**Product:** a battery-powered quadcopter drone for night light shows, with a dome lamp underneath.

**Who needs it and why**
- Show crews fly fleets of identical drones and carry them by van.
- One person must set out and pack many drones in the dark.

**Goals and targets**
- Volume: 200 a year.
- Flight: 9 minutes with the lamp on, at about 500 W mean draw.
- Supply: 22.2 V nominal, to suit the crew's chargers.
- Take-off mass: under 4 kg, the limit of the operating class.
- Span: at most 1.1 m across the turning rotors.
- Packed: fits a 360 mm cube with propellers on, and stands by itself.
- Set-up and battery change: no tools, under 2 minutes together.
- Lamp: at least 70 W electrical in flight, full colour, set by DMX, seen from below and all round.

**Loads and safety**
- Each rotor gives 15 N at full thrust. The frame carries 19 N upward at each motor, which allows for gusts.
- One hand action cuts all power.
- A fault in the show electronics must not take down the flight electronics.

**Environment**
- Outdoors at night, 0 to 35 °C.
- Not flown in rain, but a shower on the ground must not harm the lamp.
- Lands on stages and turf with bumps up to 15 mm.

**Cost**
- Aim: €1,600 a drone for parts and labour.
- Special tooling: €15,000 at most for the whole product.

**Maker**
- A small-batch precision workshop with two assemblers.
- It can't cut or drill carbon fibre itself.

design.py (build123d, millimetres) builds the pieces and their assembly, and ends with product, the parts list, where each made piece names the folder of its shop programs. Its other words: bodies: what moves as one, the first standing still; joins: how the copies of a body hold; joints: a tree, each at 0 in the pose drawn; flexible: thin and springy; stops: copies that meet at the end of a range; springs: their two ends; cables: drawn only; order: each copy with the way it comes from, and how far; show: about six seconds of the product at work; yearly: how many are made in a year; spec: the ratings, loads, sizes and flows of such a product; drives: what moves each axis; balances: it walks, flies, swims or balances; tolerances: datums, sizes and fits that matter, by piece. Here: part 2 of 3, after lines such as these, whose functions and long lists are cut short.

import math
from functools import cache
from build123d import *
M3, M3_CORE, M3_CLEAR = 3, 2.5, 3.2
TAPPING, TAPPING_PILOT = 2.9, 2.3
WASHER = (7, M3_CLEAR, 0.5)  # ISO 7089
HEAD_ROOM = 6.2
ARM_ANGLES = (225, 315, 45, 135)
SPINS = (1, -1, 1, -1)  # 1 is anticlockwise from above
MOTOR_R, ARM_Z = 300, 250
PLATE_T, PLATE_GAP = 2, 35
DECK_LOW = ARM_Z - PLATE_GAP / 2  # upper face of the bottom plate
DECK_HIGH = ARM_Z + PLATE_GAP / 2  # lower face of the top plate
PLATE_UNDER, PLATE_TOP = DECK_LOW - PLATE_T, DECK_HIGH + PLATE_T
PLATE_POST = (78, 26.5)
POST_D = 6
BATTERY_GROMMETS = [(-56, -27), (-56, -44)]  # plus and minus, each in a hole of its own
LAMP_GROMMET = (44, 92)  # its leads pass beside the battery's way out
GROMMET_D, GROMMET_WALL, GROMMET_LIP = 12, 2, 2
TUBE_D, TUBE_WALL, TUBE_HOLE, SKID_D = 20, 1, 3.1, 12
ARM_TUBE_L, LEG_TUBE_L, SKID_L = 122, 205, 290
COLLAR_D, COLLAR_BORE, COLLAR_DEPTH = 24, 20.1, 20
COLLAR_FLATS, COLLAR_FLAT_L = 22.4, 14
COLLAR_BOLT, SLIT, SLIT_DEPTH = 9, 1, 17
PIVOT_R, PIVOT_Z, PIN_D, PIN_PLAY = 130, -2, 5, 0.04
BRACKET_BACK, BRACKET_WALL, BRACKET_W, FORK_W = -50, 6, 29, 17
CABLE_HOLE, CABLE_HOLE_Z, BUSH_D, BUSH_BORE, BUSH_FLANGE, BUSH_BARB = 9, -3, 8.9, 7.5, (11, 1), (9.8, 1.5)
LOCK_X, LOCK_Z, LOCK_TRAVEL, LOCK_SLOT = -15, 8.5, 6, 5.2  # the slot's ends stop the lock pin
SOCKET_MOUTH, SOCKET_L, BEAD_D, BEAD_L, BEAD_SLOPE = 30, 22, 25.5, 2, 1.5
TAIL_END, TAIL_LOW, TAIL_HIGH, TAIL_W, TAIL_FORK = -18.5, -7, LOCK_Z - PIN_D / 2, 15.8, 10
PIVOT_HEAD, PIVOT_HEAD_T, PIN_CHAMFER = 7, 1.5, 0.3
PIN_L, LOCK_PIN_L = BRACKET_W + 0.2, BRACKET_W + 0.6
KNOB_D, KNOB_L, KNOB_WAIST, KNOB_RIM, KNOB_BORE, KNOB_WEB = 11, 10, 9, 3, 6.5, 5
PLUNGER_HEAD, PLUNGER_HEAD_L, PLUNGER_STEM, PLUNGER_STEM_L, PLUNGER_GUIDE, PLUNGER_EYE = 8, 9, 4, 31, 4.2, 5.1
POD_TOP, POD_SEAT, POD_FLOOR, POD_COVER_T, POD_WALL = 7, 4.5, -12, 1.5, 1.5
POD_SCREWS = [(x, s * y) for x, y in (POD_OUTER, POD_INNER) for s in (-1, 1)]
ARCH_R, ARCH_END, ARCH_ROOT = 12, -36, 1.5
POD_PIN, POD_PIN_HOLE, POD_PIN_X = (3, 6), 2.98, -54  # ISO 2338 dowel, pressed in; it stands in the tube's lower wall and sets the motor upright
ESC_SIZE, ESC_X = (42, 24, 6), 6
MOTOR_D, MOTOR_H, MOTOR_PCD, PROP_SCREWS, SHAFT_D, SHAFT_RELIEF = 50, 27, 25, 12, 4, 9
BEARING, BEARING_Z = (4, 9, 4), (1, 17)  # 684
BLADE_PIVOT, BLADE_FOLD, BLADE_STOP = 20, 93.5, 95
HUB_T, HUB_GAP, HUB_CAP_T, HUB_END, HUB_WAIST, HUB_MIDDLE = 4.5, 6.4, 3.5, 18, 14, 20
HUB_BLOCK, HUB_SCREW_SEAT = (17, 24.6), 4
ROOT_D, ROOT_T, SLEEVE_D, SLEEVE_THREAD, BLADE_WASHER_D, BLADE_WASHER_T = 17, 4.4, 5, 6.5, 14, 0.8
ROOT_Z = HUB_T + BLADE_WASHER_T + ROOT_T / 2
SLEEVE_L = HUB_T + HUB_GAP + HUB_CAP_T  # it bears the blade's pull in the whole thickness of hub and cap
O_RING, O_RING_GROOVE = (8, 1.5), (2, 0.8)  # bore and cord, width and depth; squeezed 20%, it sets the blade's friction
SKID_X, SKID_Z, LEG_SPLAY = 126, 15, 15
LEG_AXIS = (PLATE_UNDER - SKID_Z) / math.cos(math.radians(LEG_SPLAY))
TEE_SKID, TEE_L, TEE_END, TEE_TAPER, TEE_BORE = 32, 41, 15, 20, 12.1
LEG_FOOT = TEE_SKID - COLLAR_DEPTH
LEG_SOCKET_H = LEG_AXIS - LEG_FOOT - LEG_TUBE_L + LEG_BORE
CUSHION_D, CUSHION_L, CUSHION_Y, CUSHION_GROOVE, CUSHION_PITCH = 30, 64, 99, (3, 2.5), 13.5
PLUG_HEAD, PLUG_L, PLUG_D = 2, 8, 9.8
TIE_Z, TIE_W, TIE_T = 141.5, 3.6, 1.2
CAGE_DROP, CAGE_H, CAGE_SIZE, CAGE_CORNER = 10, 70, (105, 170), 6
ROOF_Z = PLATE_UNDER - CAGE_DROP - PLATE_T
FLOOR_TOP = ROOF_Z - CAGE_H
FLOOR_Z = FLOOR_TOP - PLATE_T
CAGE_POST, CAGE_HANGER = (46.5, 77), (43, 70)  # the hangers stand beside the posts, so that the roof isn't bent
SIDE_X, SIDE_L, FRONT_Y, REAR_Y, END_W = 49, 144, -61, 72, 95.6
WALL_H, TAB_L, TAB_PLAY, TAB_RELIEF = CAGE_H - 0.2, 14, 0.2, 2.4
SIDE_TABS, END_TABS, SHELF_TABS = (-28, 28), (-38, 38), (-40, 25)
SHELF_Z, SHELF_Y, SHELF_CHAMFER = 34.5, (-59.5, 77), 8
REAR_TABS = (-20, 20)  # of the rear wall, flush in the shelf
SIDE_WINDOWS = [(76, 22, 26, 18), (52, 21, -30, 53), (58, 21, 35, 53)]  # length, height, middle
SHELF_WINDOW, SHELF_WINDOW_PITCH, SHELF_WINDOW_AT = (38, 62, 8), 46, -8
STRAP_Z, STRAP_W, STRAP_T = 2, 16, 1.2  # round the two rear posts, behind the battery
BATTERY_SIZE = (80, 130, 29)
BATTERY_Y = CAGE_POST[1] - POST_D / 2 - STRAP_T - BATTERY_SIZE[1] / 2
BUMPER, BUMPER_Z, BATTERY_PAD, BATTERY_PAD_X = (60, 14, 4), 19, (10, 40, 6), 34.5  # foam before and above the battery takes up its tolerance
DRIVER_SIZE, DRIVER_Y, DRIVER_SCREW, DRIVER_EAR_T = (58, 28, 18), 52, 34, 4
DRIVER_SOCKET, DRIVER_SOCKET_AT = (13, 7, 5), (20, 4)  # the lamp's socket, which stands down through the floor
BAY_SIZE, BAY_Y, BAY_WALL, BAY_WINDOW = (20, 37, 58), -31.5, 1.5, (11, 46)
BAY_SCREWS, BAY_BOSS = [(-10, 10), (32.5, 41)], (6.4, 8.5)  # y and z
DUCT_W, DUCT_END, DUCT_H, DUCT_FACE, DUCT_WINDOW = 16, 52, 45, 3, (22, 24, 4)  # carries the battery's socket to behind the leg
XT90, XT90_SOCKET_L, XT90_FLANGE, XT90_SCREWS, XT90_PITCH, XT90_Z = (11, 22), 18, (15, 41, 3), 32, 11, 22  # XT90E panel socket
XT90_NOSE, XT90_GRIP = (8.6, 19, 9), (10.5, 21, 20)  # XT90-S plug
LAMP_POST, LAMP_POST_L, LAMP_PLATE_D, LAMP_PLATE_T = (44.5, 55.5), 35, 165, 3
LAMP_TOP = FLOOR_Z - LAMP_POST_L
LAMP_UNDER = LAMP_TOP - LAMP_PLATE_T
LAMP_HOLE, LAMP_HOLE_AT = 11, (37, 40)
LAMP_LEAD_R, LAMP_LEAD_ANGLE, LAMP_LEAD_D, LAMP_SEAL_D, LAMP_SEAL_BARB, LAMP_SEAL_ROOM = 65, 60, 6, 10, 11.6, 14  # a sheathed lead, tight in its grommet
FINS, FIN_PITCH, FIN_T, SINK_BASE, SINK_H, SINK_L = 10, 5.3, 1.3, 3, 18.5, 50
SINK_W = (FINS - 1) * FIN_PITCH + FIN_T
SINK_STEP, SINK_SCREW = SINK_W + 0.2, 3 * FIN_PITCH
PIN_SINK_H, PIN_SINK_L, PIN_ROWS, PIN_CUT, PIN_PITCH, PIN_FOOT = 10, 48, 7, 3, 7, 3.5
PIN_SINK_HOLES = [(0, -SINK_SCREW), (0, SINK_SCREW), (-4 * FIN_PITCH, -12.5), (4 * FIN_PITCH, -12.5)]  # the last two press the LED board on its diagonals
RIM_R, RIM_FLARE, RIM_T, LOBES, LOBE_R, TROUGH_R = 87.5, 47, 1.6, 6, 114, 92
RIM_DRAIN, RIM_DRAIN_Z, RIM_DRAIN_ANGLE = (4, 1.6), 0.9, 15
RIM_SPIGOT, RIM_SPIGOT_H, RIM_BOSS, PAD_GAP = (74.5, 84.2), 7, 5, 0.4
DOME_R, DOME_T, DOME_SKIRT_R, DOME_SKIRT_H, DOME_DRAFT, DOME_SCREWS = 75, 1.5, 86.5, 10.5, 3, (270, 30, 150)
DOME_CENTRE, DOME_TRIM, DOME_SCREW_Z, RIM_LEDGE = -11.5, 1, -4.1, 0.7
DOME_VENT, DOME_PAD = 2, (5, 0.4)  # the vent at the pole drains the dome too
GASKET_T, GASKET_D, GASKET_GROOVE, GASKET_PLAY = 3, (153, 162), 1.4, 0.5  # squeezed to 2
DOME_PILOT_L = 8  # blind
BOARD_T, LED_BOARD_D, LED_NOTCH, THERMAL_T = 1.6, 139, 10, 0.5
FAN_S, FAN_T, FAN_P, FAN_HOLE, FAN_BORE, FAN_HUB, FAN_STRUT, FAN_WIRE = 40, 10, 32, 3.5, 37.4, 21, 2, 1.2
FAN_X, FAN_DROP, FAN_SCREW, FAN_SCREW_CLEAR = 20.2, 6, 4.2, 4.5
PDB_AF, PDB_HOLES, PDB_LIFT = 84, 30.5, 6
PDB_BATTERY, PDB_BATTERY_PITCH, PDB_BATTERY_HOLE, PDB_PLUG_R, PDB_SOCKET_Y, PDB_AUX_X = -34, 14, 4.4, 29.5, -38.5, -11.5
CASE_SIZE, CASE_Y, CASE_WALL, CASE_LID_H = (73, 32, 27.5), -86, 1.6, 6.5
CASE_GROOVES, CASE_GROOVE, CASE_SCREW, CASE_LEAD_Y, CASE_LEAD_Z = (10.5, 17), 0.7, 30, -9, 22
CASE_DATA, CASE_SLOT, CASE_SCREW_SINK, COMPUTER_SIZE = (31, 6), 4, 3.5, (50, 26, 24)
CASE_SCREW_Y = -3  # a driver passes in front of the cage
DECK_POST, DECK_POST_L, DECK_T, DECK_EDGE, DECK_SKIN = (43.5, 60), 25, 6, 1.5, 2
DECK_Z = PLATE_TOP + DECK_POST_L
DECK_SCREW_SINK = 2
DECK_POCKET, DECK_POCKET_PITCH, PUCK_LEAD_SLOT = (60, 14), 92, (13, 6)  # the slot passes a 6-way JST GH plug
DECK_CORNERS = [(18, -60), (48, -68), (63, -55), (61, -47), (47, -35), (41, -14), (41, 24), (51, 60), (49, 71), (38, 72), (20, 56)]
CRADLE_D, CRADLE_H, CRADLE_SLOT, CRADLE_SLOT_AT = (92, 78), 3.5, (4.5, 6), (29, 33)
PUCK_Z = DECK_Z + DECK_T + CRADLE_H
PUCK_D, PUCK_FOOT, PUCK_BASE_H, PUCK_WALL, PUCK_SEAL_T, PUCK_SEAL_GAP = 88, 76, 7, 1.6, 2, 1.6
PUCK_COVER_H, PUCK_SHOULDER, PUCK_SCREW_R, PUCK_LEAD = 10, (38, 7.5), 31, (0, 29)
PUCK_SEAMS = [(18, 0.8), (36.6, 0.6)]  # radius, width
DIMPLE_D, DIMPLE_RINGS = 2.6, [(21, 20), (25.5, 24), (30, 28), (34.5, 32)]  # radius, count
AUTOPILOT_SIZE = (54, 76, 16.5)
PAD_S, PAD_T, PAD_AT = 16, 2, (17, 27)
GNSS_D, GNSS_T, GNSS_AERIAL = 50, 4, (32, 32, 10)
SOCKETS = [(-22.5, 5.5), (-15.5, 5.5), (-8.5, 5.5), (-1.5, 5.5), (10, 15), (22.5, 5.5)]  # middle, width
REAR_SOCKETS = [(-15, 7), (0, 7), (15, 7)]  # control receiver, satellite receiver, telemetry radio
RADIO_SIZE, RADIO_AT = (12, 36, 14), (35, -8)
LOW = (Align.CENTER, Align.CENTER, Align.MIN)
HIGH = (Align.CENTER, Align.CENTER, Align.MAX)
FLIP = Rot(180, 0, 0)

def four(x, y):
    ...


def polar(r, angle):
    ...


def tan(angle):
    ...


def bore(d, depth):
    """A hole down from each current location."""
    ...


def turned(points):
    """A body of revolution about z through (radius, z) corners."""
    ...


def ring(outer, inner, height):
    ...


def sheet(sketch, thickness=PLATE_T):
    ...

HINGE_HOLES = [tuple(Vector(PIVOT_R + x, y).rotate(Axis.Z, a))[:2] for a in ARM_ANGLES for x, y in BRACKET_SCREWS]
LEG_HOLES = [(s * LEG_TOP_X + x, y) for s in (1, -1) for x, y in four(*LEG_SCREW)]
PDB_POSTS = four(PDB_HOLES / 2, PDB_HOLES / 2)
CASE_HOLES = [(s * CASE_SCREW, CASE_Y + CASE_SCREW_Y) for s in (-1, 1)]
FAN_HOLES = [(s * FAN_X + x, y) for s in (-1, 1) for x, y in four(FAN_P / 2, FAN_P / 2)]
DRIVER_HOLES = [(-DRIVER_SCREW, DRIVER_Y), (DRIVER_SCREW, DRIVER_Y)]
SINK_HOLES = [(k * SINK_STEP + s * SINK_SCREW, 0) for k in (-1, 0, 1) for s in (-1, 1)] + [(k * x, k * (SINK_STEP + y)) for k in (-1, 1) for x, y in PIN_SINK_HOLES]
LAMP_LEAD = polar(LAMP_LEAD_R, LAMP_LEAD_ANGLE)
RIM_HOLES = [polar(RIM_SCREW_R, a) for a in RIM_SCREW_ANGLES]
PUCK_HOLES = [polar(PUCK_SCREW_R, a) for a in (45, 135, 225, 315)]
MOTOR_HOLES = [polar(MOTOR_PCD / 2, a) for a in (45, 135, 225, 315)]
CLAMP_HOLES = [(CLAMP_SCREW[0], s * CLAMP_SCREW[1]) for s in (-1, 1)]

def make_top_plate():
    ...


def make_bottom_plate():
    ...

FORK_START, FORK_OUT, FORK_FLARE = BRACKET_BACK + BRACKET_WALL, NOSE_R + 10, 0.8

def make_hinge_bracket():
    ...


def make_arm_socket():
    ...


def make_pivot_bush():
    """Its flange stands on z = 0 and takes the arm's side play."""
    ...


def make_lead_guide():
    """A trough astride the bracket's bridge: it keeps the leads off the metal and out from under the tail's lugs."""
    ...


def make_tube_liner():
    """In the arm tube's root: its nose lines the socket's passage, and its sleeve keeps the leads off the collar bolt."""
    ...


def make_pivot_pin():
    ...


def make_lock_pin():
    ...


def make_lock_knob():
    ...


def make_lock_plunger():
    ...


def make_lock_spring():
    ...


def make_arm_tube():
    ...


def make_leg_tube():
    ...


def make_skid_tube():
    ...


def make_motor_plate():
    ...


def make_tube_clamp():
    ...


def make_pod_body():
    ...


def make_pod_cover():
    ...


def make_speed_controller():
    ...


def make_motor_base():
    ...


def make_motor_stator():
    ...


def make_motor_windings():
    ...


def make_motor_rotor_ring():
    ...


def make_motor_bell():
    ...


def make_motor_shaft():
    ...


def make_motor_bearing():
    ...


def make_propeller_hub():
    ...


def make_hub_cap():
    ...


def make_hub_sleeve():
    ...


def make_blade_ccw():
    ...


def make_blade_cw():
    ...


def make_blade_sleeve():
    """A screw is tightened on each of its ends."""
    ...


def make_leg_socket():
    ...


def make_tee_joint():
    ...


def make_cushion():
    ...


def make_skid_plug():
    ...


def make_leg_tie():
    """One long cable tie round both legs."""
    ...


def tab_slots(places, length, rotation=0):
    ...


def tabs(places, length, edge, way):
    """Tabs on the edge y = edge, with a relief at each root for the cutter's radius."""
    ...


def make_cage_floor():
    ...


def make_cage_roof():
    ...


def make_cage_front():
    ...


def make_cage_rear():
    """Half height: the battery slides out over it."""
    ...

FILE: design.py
def make_cage_side():
    with BuildSketch() as wall:
        Rectangle(SIDE_L, WALL_H, align=(Align.CENTER, Align.MIN))
        tabs(SIDE_TABS, TAB_L, 0, -1)
        tabs(SIDE_TABS, TAB_L, WALL_H, 1)
        tab_slots([(y, SHELF_Z + (PLATE_T + TAB_PLAY) / 2) for y in SHELF_TABS], TAB_L)
        for length, height, y, z in SIDE_WINDOWS:
            with Locations((y, z)):
                RectangleRounded(length, height, 5, mode=Mode.SUBTRACT)
        with Locations(*[(BAY_Y + y, z) for y, z in BAY_SCREWS]):
            Circle(M3_CLEAR / 2, mode=Mode.SUBTRACT)
    return sheet(wall.sketch)


def make_battery_shelf():
    """Its x runs from the front of the cage to the rear."""
    (front, rear), half = SHELF_Y, END_W / 2
    with BuildSketch() as shelf:
        with Locations(((front + rear) / 2, 0)):
            Rectangle(rear - front, END_W)
        chamfer(shelf.vertices().group_by(Axis.X)[-1], SHELF_CHAMFER)
        tab_slots([(REAR_Y, x) for x in REAR_TABS], TAB_L, 90)
        tabs(SHELF_TABS, TAB_L, half, 1)
        tabs(SHELF_TABS, TAB_L, -half, -1)
        with Locations((SHELF_WINDOW_AT, 0)), GridLocations(SHELF_WINDOW_PITCH, 0, 2, 1):
            RectangleRounded(*SHELF_WINDOW, mode=Mode.SUBTRACT)
    return sheet(shelf.sketch)


XT90_SEAT = Pos(-DUCT_W / 2, DUCT_END, XT90_Z) * Rot(-90, 0, 0)  # on the bay's rear face


def make_plug_bay():
    """Side bay for the battery's leads, with their socket on its rear face; x = 0 lies on the cage's wall."""
    width, length, height = BAY_SIZE
    with BuildPart() as bay:
        Box(width, length, height, align=(Align.MAX, Align.CENTER, Align.MIN))
        Box(DUCT_W, DUCT_END, DUCT_H, align=(Align.MAX, Align.MIN, Align.MIN))
        with Locations((-width / 2, 0, BAY_WALL)):
            Box(width - 2 * BAY_WALL, length - 2 * BAY_WALL, height, align=LOW, mode=Mode.SUBTRACT)
        with Locations((-DUCT_W / 2, 0, 0)):  # open below, so that it drains
            Box(DUCT_W - 2 * BAY_WALL, DUCT_END - DUCT_FACE, DUCT_H - BAY_WALL, align=(Align.CENTER, Align.MIN, Align.MIN), mode=Mode.SUBTRACT)
        with BuildSketch(Plane.YZ.offset(-width)), Locations((0, XT90_Z), ((length / 2 + DUCT_END - DUCT_FACE) / 2, XT90_Z)):
            RectangleRounded(*DUCT_WINDOW)
        extrude(amount=width - DUCT_W / 2, mode=Mode.SUBTRACT)
        with BuildSketch(Plane.XZ.offset(length / 2)), Locations((2.5 - width / 2, height / 2 - 2)):
            RectangleRounded(*BAY_WINDOW, 4)
        extrude(amount=-BAY_WALL, mode=Mode.SUBTRACT)
        with Locations(XT90_SEAT):
            Box(XT90[0] + 0.6, XT90[1] + 0.6, DUCT_FACE, align=HIGH, mode=Mode.SUBTRACT)
        with Locations(*[Pos(0, y, z) * Rot(0, 90, 0) for y, z in BAY_SCREWS], *[XT90_SEAT * Pos(0, s * XT90_SCREWS / 2) for s in (-1, 1)]):
            Cylinder(BAY_BOSS[0] / 2, BAY_BOSS[1], align=HIGH)
            bore(TAPPING_PILOT, BAY_BOSS[1])
    return bay.part


def make_battery_socket():
    """Its flange stands on z = 0."""
    width, length, t = XT90_FLANGE
    with BuildPart() as socket:
        with BuildSketch():
            RectangleRounded(width, length, 4)
            with GridLocations(0, XT90_SCREWS, 1, 2):
                Circle(M3_CLEAR / 2, mode=Mode.SUBTRACT)
        extrude(amount=t)
        Box(*XT90, XT90_SOCKET_L, align=HIGH)
        with Locations((0, 0, t)):
            Box(*XT90_NOSE, align=HIGH, mode=Mode.SUBTRACT)
    return socket.part


def make_battery_plug():
    """Finger and thumb take it by the ribs above and below."""
    with BuildPart() as plug:
        add(block(XT90_GRIP, 1.5))
        Box(*XT90_NOSE, align=HIGH)
        with Locations(*[(0, 0, z) for z in (7, 10, 13, 16)]), GridLocations(0, XT90_GRIP[1], 1, 2):
            Box(XT90_GRIP[0], 1.2, 1.2, mode=Mode.SUBTRACT)
    return plug.part


def block(size, corner):
    """A cased unit with round upright corners."""
    with BuildPart() as unit:
        with BuildSketch():
            RectangleRounded(size[0], size[1], corner)
        extrude(amount=size[2])
        chamfer(unit.edges().group_by(Axis.Z)[-1], corner / 3)
    return unit.part


def make_battery_strap():
    """A gate across the open rear of the cage, where a hand closes it."""
    with BuildPart() as strap:
        with BuildSketch():
            SlotCenterToCenter(2 * CAGE_POST[0], POST_D + 2 * STRAP_T)
            SlotCenterToCenter(2 * CAGE_POST[0], POST_D, mode=Mode.SUBTRACT)
        extrude(amount=STRAP_W)
    return strap.part


def make_lamp_driver():
    with BuildPart() as driver:
        add(block(DRIVER_SIZE, 2))
        with BuildSketch():
            RectangleRounded(2 * DRIVER_SCREW + 8, 12, 3)
        extrude(amount=DRIVER_EAR_T)
        with Locations((0, 0, DRIVER_SIZE[2])), GridLocations(6, 0, 8, 1):
            Box(3, DRIVER_SIZE[1], 4, align=HIGH, mode=Mode.SUBTRACT)
        with Locations((0, 0, DRIVER_EAR_T)), GridLocations(2 * DRIVER_SCREW, 0, 2, 1):
            bore(M3, DRIVER_EAR_T)
        with Locations(DRIVER_SOCKET_AT):
            Box(*DRIVER_SOCKET, align=HIGH)
    return driver.part


# ---------------------------------------------------------------- lamp

def make_lamp_plate():
    with BuildSketch() as plate:
        Circle(LAMP_PLATE_D / 2)
        with Locations(*SINK_HOLES, *RIM_HOLES, *four(*LAMP_POST)):
            Circle(3.4 / 2, mode=Mode.SUBTRACT)
        with Locations(*four(*LAMP_HOLE_AT)):
            Circle(LAMP_HOLE / 2, mode=Mode.SUBTRACT)
        with Locations(LAMP_LEAD):
            Circle(LAMP_SEAL_D / 2, mode=Mode.SUBTRACT)
    return sheet(plate.sketch, LAMP_PLATE_T)


def sink_section():
    with BuildSketch() as section:
        Rectangle(SINK_W, SINK_BASE, align=(Align.CENTER, Align.MIN))
        with GridLocations(FIN_PITCH, 0, FINS, 1):
            Rectangle(FIN_T, SINK_H, align=(Align.CENTER, Align.MIN))
    return section.sketch


def make_fin_sink():
    with BuildPart() as sink:
        extrude(Plane.XZ * sink_section(), amount=SINK_L / 2, both=True)
        with Locations((0, 0, SINK_BASE)), GridLocations(2 * SINK_SCREW, 0, 2, 1):
            bore(M3, SINK_BASE)
    return sink.part


PIN_CUTS = [(k - (PIN_ROWS - 2) / 2) * PIN_PITCH for k in range(PIN_ROWS - 1)]


def make_pin_sink():
    with BuildPart() as sink:
        extrude(Plane.XZ * sink_section(), amount=PIN_SINK_L / 2, both=True)
        split(bisect_by=Plane.XY.offset(PIN_SINK_H), keep=Keep.BOTTOM)
        with Locations(*[(0, y, PIN_FOOT) for y in PIN_CUTS]):
            Box(SINK_W + 2, PIN_CUT, SINK_H, align=LOW, mode=Mode.SUBTRACT)
        with Locations(*[(x, y, SINK_BASE) for x, y in PIN_SINK_HOLES]):
            bore(M3, SINK_BASE)
    return sink.part


def leg_place(side):
    """On the skid's axis, with z up the leg; side 1 is the right."""
    return Rot(0, 0, 90 - 90 * side) * Pos(SKID_X, 0, SKID_Z) * Rot(0, -LEG_SPLAY, 0)


def make_lamp_rim():
    """Six-lobed flared rim; z = 0 is the lamp plate's underside."""
    inner, spigot = RIM_SPIGOT
    reach, skin = LOBE_R + 4, RIM_T / math.sin(math.radians(RIM_FLARE))
    rise = (reach - RIM_R) / tan(RIM_FLARE) + 1
    seat, foot = LAMP_PLATE_D / 2 + 0.3, -RIM_SPIGOT_H - GASKET_GROOVE
    with BuildPart() as rim:
        add(turned([(inner, -PAD_GAP), (inner, foot), (spigot - 0.3, foot), (spigot, foot + 0.3), (spigot, -RIM_LEDGE), (RIM_R, -RIM_LEDGE),
                    (RIM_R, 1), (reach, rise), (reach, rise + skin), (RIM_R, 1 + skin), (seat, 1 + skin), (seat, -PAD_GAP)]))
        with Locations((0, 0, foot)):
            add(ring(GASKET_D[1] + 2 * GASKET_PLAY, GASKET_D[0] - 2 * GASKET_PLAY, GASKET_GROOVE), mode=Mode.SUBTRACT)
        with BuildSketch(Plane.XY.offset(-10)):
            with BuildLine():
                Spline(*[polar((LOBE_R + TROUGH_R) / 2 - (LOBE_R - TROUGH_R) / 2 * math.cos(math.radians(LOBES * a)), a) for a in range(0, 360, 10)], periodic=True)
            make_face()
        extrude(amount=60, mode=Mode.INTERSECT)
        with Locations(*[Pos(0, 0, -LAMP_UNDER) * leg_place(s) for s in (1, -1)]):
            Cylinder(TUBE_D / 2 + 1, LEG_TUBE_L, align=LOW, mode=Mode.SUBTRACT)  # room for the legs
        with Locations(*RIM_HOLES):
            Cylinder(RIM_BOSS / 2, PAD_GAP, align=HIGH)  # the screws clamp through these, and the pad seals the ledge between them
            bore(TAPPING_PILOT, RIM_SPIGOT_H)
        with Locations(*[Rot(0, 0, a) * Pos(spigot + DOME_PAD[1], 0, DOME_SCREW_Z) * Rot(0, 90, 0) for a in DOME_SCREWS]):
            Cylinder(DOME_PAD[0] / 2, 1, align=HIGH)  # backs the dome's skirt under the screw's head
            bore(TAPPING_PILOT, DOME_PILOT_L + DOME_PAD[1])
        with Locations((0, 0, RIM_DRAIN_Z)), PolarLocations(RIM_R - 1, LOBES, RIM_DRAIN_ANGLE):
            Box(2 * (RIM_R - seat), *RIM_DRAIN, mode=Mode.SUBTRACT)  # rain runs out here, and doesn't stand on the seal
    return rim.part


def dome_body(wall, edge=-DOME_TRIM):
    """The dome as a solid, less a wall; z = 0 is the lamp plate's underside."""
    shelf, skirt_at = wall - DOME_SKIRT_H, lambda z: DOME_SKIRT_R - wall + (z + DOME_TRIM) * tan(DOME_DRAFT)
    with BuildPart() as body:
        with BuildSketch(Plane.XZ) as section:
            with BuildLine():
                pole, flank = (0, DOME_CENTRE - DOME_R + wall), Vector(0, DOME_CENTRE) + polar(DOME_R - wall, -DOME_DRAFT)
                Polyline(pole, (0, edge), (skirt_at(edge), edge), (skirt_at(shelf), shelf), (flank.X + (shelf - flank.Y) * tan(DOME_DRAFT), shelf), flank)
                RadiusArc(flank, pole, DOME_R - wall)
            make_face()
            corners = [v for v in section.vertices() if abs(v.Y - shelf) < 0.01]
            fillet(max(corners, key=lambda v: v.X), 3 - wall)
            fillet(min([v for v in section.vertices() if abs(v.Y - shelf) < 0.01], key=lambda v: v.X), 1.5 + wall)
        revolve()
    return body.part


def make_dome():
    with BuildPart() as dome:
        add(dome_body(0))
        add(dome_body(DOME_T), mode=Mode.SUBTRACT)
        with Locations(*[Rot(0, 0, a) * Pos(DOME_SKIRT_R + 1, 0, DOME_SCREW_Z) * Rot(0, 90, 0) for a in DOME_SCREWS]):
            bore(M3_CLEAR, 5)
        with Locations((0, 0, DOME_CENTRE)):
            bore(DOME_VENT, DOME_R + 1)
    return dome.part


def make_dome_gasket():
    return ring(GASKET_D[1], GASKET_D[0], GASKET_T)


def make_led_board():
    with BuildSketch() as board:
        Circle(LED_BOARD_D / 2)
        with Locations(*four(*LAMP_POST)):
            Circle(LED_NOTCH / 2, mode=Mode.SUBTRACT)
        with Locations(*SINK_HOLES):
            Circle(M3_CLEAR / 2, mode=Mode.SUBTRACT)
        with Locations(polar(LAMP_LEAD_R, -LAMP_LEAD_ANGLE)):
            Circle(LAMP_SEAL_ROOM / 2, mode=Mode.SUBTRACT)
    return sheet(board.sketch, BOARD_T)


def make_thermal_pad():
    """Carries the LED board's heat to the lamp plate, insulates its copper and seals the rim's ledge."""
    with BuildSketch() as pad:
        Circle(LAMP_PLATE_D / 2)
        with Locations(*four(*LAMP_POST)):
            Circle(HEAD_ROOM / 2, mode=Mode.SUBTRACT)
        with Locations(*RIM_HOLES):
            Circle(RIM_BOSS / 2 + 0.25, mode=Mode.SUBTRACT)
        with Locations(*SINK_HOLES):
            Circle(M3_CLEAR / 2, mode=Mode.SUBTRACT)
        with Locations(LAMP_LEAD):
            Circle(LAMP_SEAL_ROOM / 2, mode=Mode.SUBTRACT)
    return sheet(pad.sketch, THERMAL_T)


def make_fan_frame():
    """The outlet, with the struts, lies on z = 0; the leads leave toward +y."""
    with BuildPart() as frame:
        with BuildSketch():
            RectangleRounded(FAN_S, FAN_S, 3.4)
            Circle(FAN_BORE / 2, mode=Mode.SUBTRACT)
            with GridLocations(FAN_P, FAN_P, 2, 2):
                Circle(FAN_HOLE / 2, mode=Mode.SUBTRACT)
        extrude(amount=FAN_T)
        with BuildSketch():
            Circle(FAN_HUB / 2)
            with PolarLocations((FAN_HUB + FAN_BORE) / 4, 3, 90):
                Rectangle((FAN_BORE - FAN_HUB) / 2 + 1.6, 3.8)
        extrude(amount=FAN_STRUT)
        Cylinder(1.5, FAN_T - 2, align=LOW)  # spindle
    return frame.part


def make_fan_rotor():
    low, high = FAN_STRUT + 0.1, FAN_T - 0.5
    with BuildPart() as rotor:
        with Locations((0, 0, low)):
            Cylinder(FAN_HUB / 2, high - low, align=LOW)
            Cylinder(1.55, FAN_T - 4, align=LOW, mode=Mode.SUBTRACT)
        with Locations((0, 0, FAN_T / 2 + 1)), PolarLocations(FAN_S / 3, 7):
            Box(FAN_S / 4 - 1.2, 8, 0.8, rotation=(40, 0, 0))
    return rotor.part


# ---------------------------------------------------------------- electronics

def make_power_board():
    with BuildSketch() as board:
        RegularPolygon(PDB_AF / 2, 8, major_radius=False, rotation=22.5)
        with Locations(*PDB_POSTS):
            Circle(M3_CLEAR / 2, mode=Mode.SUBTRACT)
        with Locations((PDB_BATTERY, 0)), GridLocations(0, PDB_BATTERY_PITCH, 1, 2):
            Circle(PDB_BATTERY_HOLE / 2, mode=Mode.SUBTRACT)  # battery leads
    return sheet(board.sketch, BOARD_T)


def make_radio_case():
    width, depth, height = CASE_SIZE
    with BuildPart() as case:
        with BuildSketch():
            RectangleRounded(width, depth, 1.5)
        extrude(amount=height)
        with BuildSketch(*[Plane.XY.offset(z) for z in (*CASE_GROOVES, height)]):
            Rectangle(width + 2, depth + 2)
            RectangleRounded(width - CASE_GROOVE * 1.5, depth - CASE_GROOVE * 1.5, 1, mode=Mode.SUBTRACT)
        extrude(amount=-CASE_GROOVE, mode=Mode.SUBTRACT)
        with Locations((0, 0, height)):
            Box(width - 2 * CASE_WALL, depth - 2 * CASE_WALL, height - CASE_WALL, align=HIGH, mode=Mode.SUBTRACT)
        with Locations((0, CASE_SCREW_Y, height)):
            with GridLocations(2 * CASE_SCREW + 2, 0, 2, 1):
                Box(9, 7, height, align=HIGH)  # screw pillars
            with GridLocations(2 * CASE_SCREW, 0, 2, 1):
                bore(TAPPING_PILOT, height)
        with Locations((0, 0, CASE_LEAD_Z - CASE_SLOT / 2)):  # slots, open to the lid: the leads are laid in with their plugs on
            with Locations((0, CASE_LEAD_Y)):
                Box(width + 2, CASE_SLOT, height, align=LOW, mode=Mode.SUBTRACT)
            with Locations((CASE_DATA[0], depth / 2)):
                Box(CASE_SLOT, 2 * CASE_SLOT, height, align=LOW, mode=Mode.SUBTRACT)
    return case.part


def make_radio_case_lid():
    width, depth, _ = CASE_SIZE
    with BuildPart() as lid:
        with BuildSketch():
            RectangleRounded(width, depth, 1.5)
        extrude(amount=CASE_LID_H)
        Box(2 * CASE_SCREW - 9, depth - 2 * CASE_WALL, CASE_LID_H - CASE_WALL, align=LOW, mode=Mode.SUBTRACT)
        with Locations((0, CASE_SCREW_Y, CASE_LID_H)), GridLocations(2 * CASE_SCREW, 0, 2, 1):
            bore(HEAD_ROOM, CASE_SCREW_SINK)
            bore(M3_CLEAR, CASE_LID_H)
    return lid.part


def make_autopilot():
    with BuildPart() as unit:
        add(block(AUTOPILOT_SIZE, 1.5))
        with Locations((0, 4, AUTOPILOT_SIZE[2])):
            Box(30, 34, 1, align=LOW)  # cover of the inertial sensors
    return unit.part


def socket_row(sockets):
    """A row of keyed sockets on one end of the autopilot."""
    with BuildPart() as row:
        Box(AUTOPILOT_SIZE[0] - 4, 0.4, 4, align=(Align.CENTER, Align.MAX, Align.CENTER))
        for x, width in sockets:
            with Locations((x, 0, 0)):
                Box(width, 3, 12.5, align=(Align.CENTER, Align.MAX, Align.CENTER))
            with Locations((x, -1.5, 0)):
                Box(width - 2, 3, 10, align=(Align.CENTER, Align.MAX, Align.CENTER), mode=Mode.SUBTRACT)
            if width > 10:  # the power socket has two rows
                with Locations((x, 0, -2)):
                    Box(width, 3, 1, align=(Align.CENTER, Align.MAX, Align.CENTER))
    return row.part


def make_autopilot_sockets():
    return socket_row(SOCKETS)


def make_autopilot_rear_sockets():
    return socket_row(REAR_SOCKETS)


def make_telemetry_radio():
    with BuildPart() as radio:
        add(block(RADIO_SIZE, 1.5))
        with Locations(Pos(0, -RADIO_SIZE[1] / 2, RADIO_SIZE[2] / 2) * Rot(90, 0, 0)):
            Cylinder(5.5, 6, align=LOW)  # stub aerial
        fillet(radio.edges().group_by(Axis.Y)[0], 2)
    return radio.part


def puck_lead_slot():
    with BuildSketch() as slot:
        with Locations(PUCK_LEAD):
            SlotOverall(*PUCK_LEAD_SLOT)
    return slot.sketch


def make_deck():
    with BuildPart() as deck:
        with BuildSketch() as outline:
            Polygon(*DECK_CORNERS, *[(-x, y) for x, y in DECK_CORNERS[::-1]], align=None)
            fillet(outline.vertices(), 5)
        extrude(amount=DECK_T)
        chamfer(deck.edges().group_by(Axis.Z)[-1], DECK_EDGE)
        with Locations((0, 0, DECK_T - DECK_EDGE)):
            Cone(CRADLE_D[0] / 2 - 5.5, CRADLE_D[1] / 2, CRADLE_H + DECK_EDGE, align=LOW)
        with BuildSketch(Plane.XY.offset(DECK_T)):
            RectangleRounded(CRADLE_D[1] - 0.5, CRADLE_D[0] + 8, 24)
        with BuildSketch(Plane.XY.offset(DECK_T + CRADLE_H)):
            RectangleRounded(CRADLE_D[1] - 2, CRADLE_D[1] - 2, CRADLE_D[1] / 2 - 4)
        loft()
        Cylinder(CRADLE_D[1] / 2 - 3, DECK_T + CRADLE_H - DECK_SKIN, align=LOW, mode=Mode.SUBTRACT)
        with GridLocations(0, DECK_POCKET_PITCH, 1, 2):
            Box(*DECK_POCKET, DECK_T - DECK_SKIN, align=LOW, mode=Mode.SUBTRACT)
        with Locations(*four(*CRADLE_SLOT_AT)):
            Box(*CRADLE_SLOT, 30, mode=Mode.SUBTRACT)
        with Locations(*[(x, y, DECK_T) for x, y in four(*DECK_POST)]):
            bore(HEAD_ROOM + 0.5, DECK_SCREW_SINK)
            bore(M3_CLEAR, DECK_T)
        with Locations((0, 0, DECK_T + CRADLE_H)):
            with Locations(*PUCK_HOLES):
                bore(M3_CLEAR, DECK_T)
        extrude(puck_lead_slot(), amount=DECK_T + CRADLE_H, mode=Mode.SUBTRACT)
    return deck.part


def make_puck_base():
    r, foot, lip = PUCK_D / 2, PUCK_FOOT / 2, PUCK_D / 2 - 2.6
    with BuildPart() as base:
        with BuildSketch(Plane.XZ):
            with BuildLine():
                Polyline((foot, 0), (0, 0), (0, PUCK_WALL), (foot - 1, PUCK_WALL), (lip - 1.2, PUCK_BASE_H - 2), (lip - 1.2, PUCK_BASE_H + 3), (lip, PUCK_BASE_H + 3), (lip, PUCK_BASE_H), (r, PUCK_BASE_H))
                RadiusArc((r, PUCK_BASE_H), (foot, 0), 9)
            make_face()
        revolve()
        with Locations((0, 0, PUCK_WALL)):
            with Locations(*PUCK_HOLES):
                bore(M3_CLEAR, PUCK_WALL)
        extrude(puck_lead_slot(), amount=PUCK_WALL, mode=Mode.SUBTRACT)  # under the deck, out of the rain; it vents the puck too
    return base.part


def crown_z(r):
    """Height of the puck cover's crown over its rim."""
    return PUCK_COVER_H - (PUCK_COVER_H - PUCK_SHOULDER[1]) * (r / PUCK_SHOULDER[0]) ** 2


def make_puck_cover():
    r, (shoulder, high), inner = PUCK_D / 2, PUCK_SHOULDER, PUCK_D / 2 - 2.3
    drop = PUCK_BASE_H + PUCK_SEAL_GAP - PUCK_WALL
    with BuildPart() as cover:
        with BuildSketch(Plane.XZ):
            with BuildLine():
                ThreePointArc((0, PUCK_COVER_H), (shoulder / 2, crown_z(shoulder / 2)), (shoulder, high))
                RadiusArc((shoulder, high), (r, 0), 8)
                Polyline((r, 0), (inner, 0), (inner, 2), (shoulder - 1, high - 2), (0, PUCK_COVER_H - 2.2), (0, PUCK_COVER_H))
            make_face()
        revolve()
        with Locations(*[(x, y, -drop) for x, y in PUCK_HOLES]):
            Cylinder(3.2, drop + high - 0.5, align=LOW)
            Cylinder(TAPPING_PILOT / 2, 8, align=LOW, mode=Mode.SUBTRACT)
        for radius, count in DIMPLE_RINGS:
            with Locations((0, 0, crown_z(radius) - 0.9)), PolarLocations(radius, count, 180 / count):
                Cylinder(DIMPLE_D / 2, 2, align=LOW, mode=Mode.SUBTRACT)
        for radius, width in PUCK_SEAMS:
            with Locations((0, 0, crown_z(radius) - 0.4)):
                add(ring(2 * radius + width, 2 * radius - width, 2), mode=Mode.SUBTRACT)
        with Locations((0, 0, PUCK_COVER_H - 0.6)), GridLocations(10, 0, 3, 1):
            Cylinder(0.9, 2, align=LOW, mode=Mode.SUBTRACT)  # status lamp windows
        with Locations((0, shoulder + 0.5, high - 1.5)):
            Box(14, 3, 2.5, align=LOW)  # heading mark
    return cover.part


def make_puck_seal():
    return ring(PUCK_D + 1, PUCK_D - 5, PUCK_SEAL_T)


def make_gnss_receiver():
    with BuildPart() as unit:
        Cylinder(GNSS_D / 2, GNSS_T, align=LOW)
        Box(*GNSS_AERIAL, align=LOW)  # ceramic patch aerial
    return unit.part


# ---------------------------------------------------------------- standard parts

def screw(head, length, d=M3):
    """ISO 4762 "cap", ISO 7380 "button" or pan-head "tapping" screw."""
    r = d / 2
    top = {"cap": [(2.75, 0), (2.75, 2.7), (2.45, 3), (0, 3)],
           "button": [(2.85, 0), (2.85, 0.25), (2.55, 0.7), (1.95, 1.25), (1.2, 1.65), (0, 1.65)],
           "tapping": [(2.75, 0), (2.75, 1.2), (2.5, 1.8), (1.8, 2.4), (0, 2.4)]}[head]
    if head == "tapping":
        top = [(x * d / TAPPING, z * d / TAPPING) for x, z in top]
    tip = [(0.1 * d, -length), (r, 0.8 * d - length)] if head == "tapping" else [(r - 0.35, -length), (r, 0.35 - length)]
    with BuildPart() as body:
        add(turned([(0, -length), *tip, (r, 0), *top]))
        with BuildSketch(Plane.XY.offset(top[-1][1])):
            if head == "tapping":
                Rectangle(3, 0.7)
                Rectangle(0.7, 3)
            else:
                RegularPolygon(1.25 if head == "cap" else 1, 6, major_radius=False)
        extrude(amount=-1.6 if head == "cap" else -1.1, mode=Mode.SUBTRACT)
    return body.part


def nut():
    """ISO 10511, with its nylon ring."""
    with BuildPart() as body:
        with BuildSketch():
            RegularPolygon(2.75, 6, major_radius=False)
        extrude(amount=2.4)
        Cylinder(2.6, 4, align=LOW)
        Cylinder(M3 / 2, 4, align=LOW, mode=Mode.SUBTRACT)
    return body.part


POST_THREAD = 8


def post(length):
    """Round standoff, tapped M3 at both ends."""
    with BuildPart() as body:
        Cylinder(POST_D / 2, length, align=LOW)
        with Locations(Pos(0, 0, length), FLIP):
            bore(M3, min(POST_THREAD, length))
    return body.part


def grommet(hole):
    """Rubber grommet for a hole in a 2 mm panel, whose upper face lies on z = 0."""
    inside = hole / 2 - GROMMET_WALL
    with BuildPart() as body:
        with Locations((0, 0, GROMMET_LIP / 2), (0, 0, -PLATE_T - GROMMET_LIP / 2)):
            Cylinder(hole / 2 + GROMMET_WALL, GROMMET_LIP)
        fillet(body.edges(), 0.4 * GROMMET_LIP)
        Cylinder(hole / 2, PLATE_T, align=HIGH)
        Cylinder(inside, 10 * PLATE_T, mode=Mode.SUBTRACT)
        fillet(body.edges().filter_by(GeomType.CIRCLE).filter_by(lambda e: abs(e.radius - inside) < 0.01), 0.2 * GROMMET_LIP)
    return body.part


def make_lamp_plate_grommet():
    """Push-in sealing grommet, with a tapered barb; its flange stands on z = 0."""
    r, inside, foot = LAMP_SEAL_D / 2, LAMP_LEAD_D / 2, -LAMP_PLATE_T - GROMMET_LIP
    return turned([(inside, foot), (r - 0.5, foot), (LAMP_SEAL_BARB / 2, -LAMP_PLATE_T), (r, -LAMP_PLATE_T), (r, 0), (r + GROMMET_WALL, 0), (r + GROMMET_WALL, GROMMET_LIP / 2),
                   (inside + 1, GROMMET_LIP + 1), (inside, GROMMET_LIP + 1)])


def dowel(d, length):
    """ISO 2338."""
    with BuildPart() as body:
        Cylinder(d / 2, length, align=LOW)
        chamfer(body.edges().filter_by(GeomType.CIRCLE), PIN_CHAMFER)
    return body.part


def o_ring(bore_d, cord):
    with BuildPart() as body:
        Torus((bore_d + cord) / 2, cord / 2)
    return body.part


def make_cable_bush():
    """Snap bush: two slits let its barb pass the hole."""
    r, inner, flange, neck = BUSH_D / 2, BUSH_BORE / 2, BUSH_FLANGE[0] / 2, BRACKET_WALL + 0.15
    with BuildPart() as bush:
        add(turned([(inner, -BUSH_FLANGE[1]), (flange, -BUSH_FLANGE[1]), (flange, 0), (r, 0), (r, neck), (BUSH_BARB[0] / 2, neck), (r - 0.2, neck + BUSH_BARB[1]), (inner, neck + BUSH_BARB[1])]))
        with Locations((0, 0, 1)):
            Box(SLIT * 2, 2 * flange, 2 * neck, align=LOW, mode=Mode.SUBTRACT)
    return bush.part


# ---------------------------------------------------------------- places

ARMS = [Rot(0, 0, a) * Pos(0, 0, ARM_Z) for a in ARM_ANGLES]
HINGES = [arm * Pos(PIVOT_R, 0, 0) for arm in ARMS]
PODS = [arm * Pos(MOTOR_R, 0, 0) for arm in ARMS]
MOTORS = [pod * Pos(0, 0, POD_TOP) for pod in PODS]
HUBS = [motor * Pos(0, 0, MOTOR_H) for motor in MOTORS]
PIVOTS = [hub * Pos(0, s * BLADE_PIVOT, 0) for hub in HUBS for s in (1, -1)]

SLEEVE_ENDS = [pivot * end for pivot in PIVOTS for end in (FLIP, Pos(0, 0, SLEEVE_L))]
HUB_SCREWS = [hub * Pos(s * PROP_SCREWS / 2, 0, 0) for hub in HUBS for s in (-1, 1)]
BLADES = [hub * Pos(0, s * BLADE_PIVOT, ROOT_Z) * Rot(0, 0, s * (90 + BLADE_FOLD)) for hub in HUBS for s in (1, -1)]
LEGS = [leg_place(1), leg_place(-1)]
OUTWARD, ACROSS, BACK_ACROSS = Rot(0, 90, 0), Rot(-90, 0, 0), Rot(90, 0, 0)  # z turned to +x, +y and -y
SOCKET_PLACES = [hinge * Pos(SOCKET_MOUTH, 0, 0) * OUTWARD for hinge in HINGES]
LEG_SOCKETS = [leg * Pos(0, 0, LEG_AXIS - LEG_SOCKET_H) * FLIP for leg in LEGS]
TEES = [leg * Pos(0, 0, TEE_SKID) for leg in LEGS]
BOLT_HEAD = Pos(-COLLAR_FLATS / 2, 0, -COLLAR_BOLT) * Rot(0, -90, 0)
BOLTS = [place * BOLT_HEAD for place in SOCKET_PLACES] + [place * Rot(0, 0, 180) * BOLT_HEAD for place in LEG_SOCKETS + TEES]
PIVOT_ENDS = [hinge * Pos(0, BRACKET_W / 2 - PIN_L, PIVOT_Z) * BACK_ACROSS for hinge in HINGES]
LOCKS = [hinge * Pos(LOCK_X, 0, LOCK_Z) for hinge in HINGES]
KNOBS = [lock * turn * Pos(0, 0, LOCK_PIN_L / 2 + KNOB_L) for lock in LOCKS for turn in (ACROSS, BACK_ACROSS)]
UPRIGHT, LENGTHWISE = Location(Plane.XZ), Location(Plane.YZ)
BAY = Pos(-SIDE_X - PLATE_T / 2, BAY_Y, FLOOR_TOP)
PLUG = BAY * XT90_SEAT
SHELF_TOP = FLOOR_TOP + SHELF_Z + PLATE_T
LED_Z = LAMP_UNDER - THERMAL_T
FAN_Z = FLOOR_Z - FAN_DROP - FAN_T
PDB_TOP = DECK_LOW + PDB_LIFT + BOARD_T
AUTOPILOT_Z = PLATE_TOP + PAD_T
SOCKET_Y, SOCKET_Z = -AUTOPILOT_SIZE[1] / 2, AUTOPILOT_Z + 9


def down(points, z):
    return [Pos(x, y, z) for x, y in points]


def up(points, z):
    return [Pos(x, y, z) * FLIP for x, y in points]


def copies(part, places):
    return [place * part for place in places]


if __name__ == "__main__":
    button = {length: screw("button", length) for length in (6, 8, 10, 16)}
    cap = {length: screw("cap", length) for length in (6, 8, 12, 30)}
    tapping = screw("tapping", 9.5, TAPPING)
    assembly = Compound(children=[
        Pos(0, 0, PLATE_UNDER) * make_bottom_plate(),  # Bottom plate-1
        Pos(0, 0, DECK_HIGH) * make_top_plate(),  # Top plate-1
        *copies(post(PLATE_GAP), down(four(*PLATE_POST), DECK_LOW)),  # Plate post
        *copies(button[8], up(HINGE_HOLES + four(*PLATE_POST), PLATE_UNDER)),  # Lower frame screw
        *copies(button[8], down(HINGE_HOLES + four(*PLATE_POST), PLATE_TOP)),  # Upper frame screw
        *copies(grommet(GROMMET_D), down(BATTERY_GROMMETS, DECK_LOW)),  # Battery grommet
        Pos(*LAMP_GROMMET, DECK_LOW) * grommet(GROMMET_D),  # Lamp grommet-1
        *copies(make_hinge_bracket(), HINGES),  # Hinge bracket
        *copies(make_cable_bush(), [h * Pos(BRACKET_BACK, 0, CABLE_HOLE_Z) * OUTWARD for h in HINGES]),  # Cable bush
        *copies(make_pivot_pin(), PIVOT_ENDS),  # Pivot pin
        *copies(ring(*WASHER), PIVOT_ENDS),  # Pivot screw washer
        *copies(cap[6], [end * Pos(0, 0, WASHER[2]) for end in PIVOT_ENDS]),  # Pivot screw
        *copies(make_pivot_bush(), [h * Pos(0, 0, PIVOT_Z) * turn * Pos(0, 0, TAIL_W / 2) for h in HINGES for turn in (ACROSS, BACK_ACROSS)]),  # Pivot bush
        *copies(make_lead_guide(), [h * Pos(0, 0, TAIL_LOW) for h in HINGES]),  # Lead guide
        *copies(make_lock_pin(), [lock * ACROSS * Pos(0, 0, LOCK_PIN_L / 2) for lock in LOCKS]),  # Lock pin
        *copies(make_lock_knob(), KNOBS),  # Lock knob
        *copies(button[10], [knob * Pos(0, 0, KNOB_WEB - KNOB_L) for knob in KNOBS]),  # Knob screw
        *copies(make_lock_plunger(), [lock * Rot(0, -90, 0) * Pos(0, 0, PLUNGER_STEM_L + PLUNGER_HEAD_L / 2) for lock in LOCKS]),  # Lock plunger
        *copies(make_lock_spring(), [h * Pos(FORK_START, 0, LOCK_Z) * OUTWARD for h in HINGES]),  # Lock spring
        *copies(make_arm_socket(), SOCKET_PLACES),  # Arm socket
        *copies(make_arm_tube(), [place * Pos(0, 0, -COLLAR_DEPTH) for place in SOCKET_PLACES]),  # Arm tube
        *copies(make_tube_liner(), [place * Pos(0, 0, -COLLAR_DEPTH) for place in SOCKET_PLACES]),  # Tube liner
        *copies(cap[30], BOLTS),  # Collar bolt
        *copies(nut(), [bolt * Pos(0, 0, -COLLAR_FLATS) * FLIP for bolt in BOLTS]),  # Collar nut
        *copies(make_pod_body(), PODS),  # Pod body
        *copies(dowel(*POD_PIN), [pod * Pos(POD_PIN_X, 0, -ARCH_R) for pod in PODS]),  # Pod dowel
        *copies(make_motor_plate(), PODS),  # Motor plate
        *copies(make_tube_clamp(), PODS),  # Tube clamp
        *copies(make_pod_cover(), [pod * Pos(0, 0, POD_FLOOR - POD_COVER_T) for pod in PODS]),  # Pod cover
        *copies(cap[8], [pod * p for pod in PODS for p in down(POD_SCREWS, POD_TOP)]),  # Pod screw
        *copies(cap[12], [pod * p for pod in PODS for p in down(CLAMP_HOLES, POD_TOP)]),  # Clamp screw
        *copies(cap[6], [pod * p for pod in PODS for p in up(POD_SCREWS, POD_FLOOR - POD_COVER_T)]),  # Cover screw
        *copies(make_speed_controller(), [pod * Pos(ESC_X, 0, POD_FLOOR) for pod in PODS]),  # Speed controller
        *copies(button[6], [pod * p for pod in PODS for p in up(MOTOR_HOLES, POD_SEAT)]),  # Motor screw
        *copies(make_motor_base(), MOTORS),  # Motor base
        *copies(make_motor_stator(), MOTORS),  # Motor stator
        *copies(make_motor_windings(), MOTORS),  # Motor windings
        *copies(make_motor_bearing(), [motor * Pos(0, 0, z) for motor in MOTORS for z in BEARING_Z]),  # Motor bearing
        *copies(make_motor_shaft(), MOTORS),  # Motor shaft
        *copies(make_motor_rotor_ring(), MOTORS),  # Motor rotor
        *copies(make_motor_bell(), MOTORS),  # Motor bell
        *copies(make_propeller_hub(), HUBS),  # Propeller hub
        *copies(make_hub_sleeve(), HUB_SCREWS),  # Hub sleeve
        *copies(button[8], [p * Pos(0, 0, HUB_SCREW_SEAT) for p in HUB_SCREWS]),  # Hub screw
        *copies(make_hub_cap(), [hub * Pos(0, 0, HUB_T + HUB_GAP) for hub in HUBS]),  # Hub cap
        *copies(make_blade_sleeve(), PIVOTS),  # Blade sleeve
        *copies(ring(BLADE_WASHER_D, SLEEVE_D + 0.2, BLADE_WASHER_T), [p * Pos(0, 0, HUB_T + z) for p in PIVOTS for z in (0, BLADE_WASHER_T + ROOT_T)]),  # Blade washer
        *copies(o_ring(*O_RING), [p * Pos(0, 0, (2 * HUB_T + 2 * BLADE_WASHER_T + ROOT_T + HUB_GAP + O_RING_GROOVE[1]) / 2) for p in PIVOTS]),  # Blade O-ring
        *copies(ring(*WASHER), SLEEVE_ENDS),  # Blade screw washer
        *copies(button[6], [end * Pos(0, 0, WASHER[2]) for end in SLEEVE_ENDS]),  # Blade screw
        *copies(make_blade_ccw(), [b for k, b in enumerate(BLADES) if SPINS[k // 2] > 0]),  # Propeller blade CCW
        *copies(make_blade_cw(), [b for k, b in enumerate(BLADES) if SPINS[k // 2] < 0]),  # Propeller blade CW
        *copies(make_leg_socket(), LEG_SOCKETS),  # Leg socket
        *copies(button[8], down(LEG_HOLES, DECK_LOW)),  # Leg screw
        *copies(make_leg_tube(), [leg * Pos(0, 0, LEG_FOOT) for leg in LEGS]),  # Leg tube
        *copies(make_tee_joint(), TEES),  # Tee joint
        *copies(make_skid_tube(), [leg * ACROSS * Pos(0, 0, -SKID_L / 2) for leg in LEGS]),  # Skid tube
        *copies(make_cushion(), [leg * turn * Pos(0, 0, CUSHION_Y) for leg in LEGS for turn in (ACROSS, BACK_ACROSS)]),  # Cushion
        *copies(make_skid_plug(), [leg * turn * Pos(0, 0, PLUG_L - SKID_L / 2) for leg in LEGS for turn in (BACK_ACROSS, ACROSS)]),  # Skid plug
        Pos(0, 0, TIE_Z) * make_leg_tie(),  # Leg tie-1
        Pos(0, 0, ROOF_Z) * make_cage_roof(),  # Cage roof-1
        Pos(0, 0, FLOOR_Z) * make_cage_floor(),  # Cage floor-1
        Pos(0, FRONT_Y + PLATE_T / 2, FLOOR_TOP) * UPRIGHT * make_cage_front(),  # Cage front-1
        Pos(0, REAR_Y + PLATE_T / 2, FLOOR_TOP) * UPRIGHT * make_cage_rear(),  # Cage rear-1
        *copies(make_cage_side(), [Pos(s * SIDE_X - PLATE_T / 2, 0, FLOOR_TOP) * LENGTHWISE for s in (-1, 1)]),  # Cage side
        Pos(0, 0, FLOOR_TOP + SHELF_Z) * Rot(0, 0, 90) * make_battery_shelf(),  # Battery shelf-1
        *copies(post(CAGE_H), down(four(*CAGE_POST), FLOOR_TOP)),  # Cage post
        *copies(button[8], up(four(*CAGE_POST), FLOOR_Z) + down(four(*CAGE_POST), ROOF_Z + PLATE_T)),  # Cage screw
        *copies(post(CAGE_DROP), down(four(*CAGE_HANGER), ROOF_Z + PLATE_T)),  # Hanger post
        *copies(button[6], up(four(*CAGE_HANGER), ROOF_Z) + down(four(*CAGE_HANGER), DECK_LOW)),  # Hanger screw
        BAY * make_plug_bay(),  # Plug bay-1
        *copies(tapping, [BAY * Pos(PLATE_T, y, z) * OUTWARD for y, z in BAY_SCREWS]),  # Bay screw
        PLUG * make_battery_socket(),  # Battery socket-1
        *copies(tapping, [PLUG * Pos(0, s * XT90_SCREWS / 2, XT90_FLANGE[2]) for s in (-1, 1)]),  # Socket screw
        PLUG * Pos(0, 0, XT90_FLANGE[2]) * make_battery_plug(),  # Battery plug-1
        Pos(0, BATTERY_Y, SHELF_TOP) * block(BATTERY_SIZE, 4),  # Battery-1
        Pos(0, CAGE_POST[1], SHELF_TOP + STRAP_Z) * make_battery_strap(),  # Battery strap-1
        Pos(0, FRONT_Y + PLATE_T / 2, SHELF_TOP + BUMPER_Z) * ACROSS * block(BUMPER, 1),  # Battery bumper-1
        *copies(block(BATTERY_PAD, 1), up([(-BATTERY_PAD_X, 0), (BATTERY_PAD_X, 0)], ROOF_Z)),  # Battery pad
        Pos(0, DRIVER_Y, FLOOR_TOP) * make_lamp_driver(),  # Lamp driver-1
        *copies(button[6], up(DRIVER_HOLES, FLOOR_Z)),  # Driver screw
        *copies(make_fan_frame(), down([(-FAN_X, 0), (FAN_X, 0)], FAN_Z)),  # Fan frame
        *copies(make_fan_rotor(), down([(-FAN_X, 0), (FAN_X, 0)], FAN_Z)),  # Fan rotor
        *copies(ring(7, FAN_SCREW + 0.1, FAN_DROP), down(FAN_HOLES, FAN_Z + FAN_T)),  # Fan spacer
        *copies(screw("tapping", 16, FAN_SCREW), down(FAN_HOLES, FLOOR_TOP)),  # Fan screw
        *copies(post(LAMP_POST_L), down(four(*LAMP_POST), LAMP_TOP)),  # Lamp post
        *copies(button[8], up(four(*LAMP_POST), LAMP_UNDER) + down(four(*LAMP_POST), FLOOR_TOP)),  # Lamp screw
        Pos(0, 0, LAMP_UNDER) * make_lamp_plate(),  # Lamp plate-1
        *copies(make_fin_sink(), down([(k * SINK_STEP, 0) for k in (-1, 0, 1)], LAMP_TOP)),  # Fin heat sink
        *copies(make_pin_sink(), [Rot(0, 0, a) * Pos(0, SINK_STEP, LAMP_TOP) for a in (180, 0)]),  # Pin heat sink
        Pos(*LAMP_LEAD, LAMP_TOP) * make_lamp_plate_grommet(),  # Lamp plate grommet-1
        Pos(0, 0, LED_Z) * make_thermal_pad(),  # Thermal pad-1
        Pos(0, 0, LED_Z) * FLIP * make_led_board(),  # LED board-1
        *copies(button[10], up(SINK_HOLES, LED_Z - BOARD_T)),  # Sink screw
        Pos(0, 0, LAMP_UNDER) * make_lamp_rim(),  # Lamp rim-1
        *copies(tapping, down(RIM_HOLES, LAMP_TOP)),  # Rim screw
        Pos(0, 0, LAMP_UNDER - DOME_SKIRT_H + DOME_T) * make_dome_gasket(),  # Dome gasket-1
        Pos(0, 0, LAMP_UNDER) * make_dome(),  # Dome-1
        *copies(tapping, [Rot(0, 0, a) * Pos(DOME_SKIRT_R, 0, LAMP_UNDER + DOME_SCREW_Z) * OUTWARD for a in DOME_SCREWS]),  # Dome screw
        *copies(ring(POST_D, M3_CLEAR, PDB_LIFT), down(PDB_POSTS, DECK_LOW)),  # Board spacer
        Pos(0, 0, DECK_LOW + PDB_LIFT) * make_power_board(),  # Power board-1
        *copies(button[16], up(PDB_POSTS, PLATE_UNDER)),  # Board screw
        *copies(nut(), down(PDB_POSTS, PDB_TOP)),  # Board nut
        Pos(0, CASE_Y, DECK_LOW) * make_radio_case(),  # Radio case-1
        Pos(0, CASE_Y, DECK_LOW + CASE_SIZE[2]) * make_radio_case_lid(),  # Radio case lid-1
        Pos(0, CASE_Y, DECK_LOW + CASE_WALL) * block(COMPUTER_SIZE, 2),  # Show computer-1
        *copies(tapping, up(CASE_HOLES, PLATE_UNDER) + down(CASE_HOLES, DECK_LOW + CASE_SIZE[2] + CASE_LID_H - CASE_SCREW_SINK)),  # Case screw
        *copies(post(DECK_POST_L), down(four(*DECK_POST), PLATE_TOP)),  # Deck post
        *copies(button[8], up(four(*DECK_POST), DECK_HIGH) + down(four(*DECK_POST), DECK_Z + DECK_T - DECK_SCREW_SINK)),  # Deck screw
        *copies(block((PAD_S, PAD_S, PAD_T), 1), down(four(*PAD_AT), PLATE_TOP) + down([(0, 0)], PUCK_Z + PUCK_WALL)),  # Damping pad
        Pos(0, 0, AUTOPILOT_Z) * make_autopilot(),  # Autopilot-1
        Pos(0, SOCKET_Y, SOCKET_Z) * make_autopilot_sockets(),  # Autopilot sockets-1
        Rot(0, 0, 180) * Pos(0, SOCKET_Y, SOCKET_Z) * make_autopilot_rear_sockets(),  # Autopilot rear sockets-1
        Pos(-RADIO_AT[0], RADIO_AT[1], PLATE_TOP) * make_telemetry_radio(),  # Telemetry radio-1
        Pos(*RADIO_AT, PLATE_TOP) * block(RADIO_SIZE, 1.5),  # Control receiver-1
        Pos(0, 0, DECK_Z) * make_deck(),  # Deck-1
        Pos(0, 0, PUCK_Z) * make_puck_base(),  # Puck base-1
        Pos(0, 0, PUCK_Z + PUCK_WALL + PAD_T) * make_gnss_receiver(),  # GNSS receiver-1
        Pos(0, 0, PUCK_Z + PUCK_BASE_H) * make_puck_seal(),  # Puck seal-1
        Pos(0, 0, PUCK_Z + PUCK_BASE_H + PUCK_SEAL_GAP) * make_puck_cover(),  # Puck cover-1
        *copies(tapping, up(PUCK_HOLES, PUCK_Z - DECK_SKIN)),  # Puck screw
    ])

# ---------------------------------------------------------------- product

LAMINATE, ALUMINIUM, BLACK, CARBON, STEEL = "phenolic laminate", "aluminium 6061-T6", "#1b1b1d anodised", "#232426 plastic", "stainless steel"
BLACK_STEEL = "#232426 stainless steel"  # black-oxidised
MOTOR = "brushless outrunner motor 4308, 380 KV, 6S, 18 A, shaft 4"
AUTOPILOT = "autopilot with gyros, accelerometers and barometer, 5 V, JST GH sockets"
FAN = "axial fan 40 x 40 x 10, 24 V 1.2 W, 11 m3/h"
XT90_PAIR = "XT90-S anti-spark plug and XT90E panel socket, 90 A, as main switch"
ARM_NUMBERS = (1, 2, 3, 4)
BLADE_NAMES = [f"Propeller blade {'CCW' if SPINS[k // 2] > 0 else 'CW'}-{k // 4 * 2 + k % 2 + 1}" for k in range(8)]


def made(folder, material, finish):
    return {"folder": folder, "material": material, "finish": finish}


def unit(name, material, finish, grams, **more):
    return {"bought": name, "material": material, "finish": finish, "grams": grams, **more}


def fastener(name, finish=STEEL):
    return {"bought": name, "finish": finish}


def m3(points, z0, z1):
    return [{"male": False, "d": M3, "pitch": 0.5, "from": [x, y, z0], "to": [x, y, z1]} for x, y in points]


def standoff(length):
    ends = m3([(0, 0)], 0, length) if length < 2 * POST_THREAD else m3([(0, 0)], 0, POST_THREAD) + m3([(0, 0)], length, length - POST_THREAD)
    return unit(f"round standoff M3 x {length}, female-female, 6 across", "aluminium", BLACK, round(0.068 * length, 1), threads=ends)


def each(name, first, last=None):
    """Copies first to last, or the first so many."""
    return [f"{name}-{k}" for k in (range(first, last + 1) if last else range(1, first + 1))]


def of(n, *names):
    """The copies that belong to arm or leg n; a name with a count has so many on each."""
    pairs = [name if isinstance(name, tuple) else (name, 1) for name in names]
    return [copy for name, count in pairs for copy in each(name, (n - 1) * count + 1, n * count)]


def point(place, *at):
    return [round(v, 3) for v in (place * Pos(*at)).position]


def way(place, *towards):
    return [round(v, 6) for v in (place * Pos(*towards)).position - place.position]


def put(names, towards=(0, 0, 1), travel=40, place=Location()):
    return {"put": [names] if isinstance(names, str) else names, "from": way(place, *towards), "travel": travel}


UP, DOWN = (0, 0, 1), (0, 0, -1)
STATOR_PARTS = ("Motor base", "Motor stator", "Motor windings", ("Motor bearing", 2))
ROTOR_PARTS = ("Motor shaft", "Motor rotor", "Motor bell")

bodies, joints, stops, springs, drives, joins = {"frame": ["Bottom plate-1"]}, [], [], [], [], []
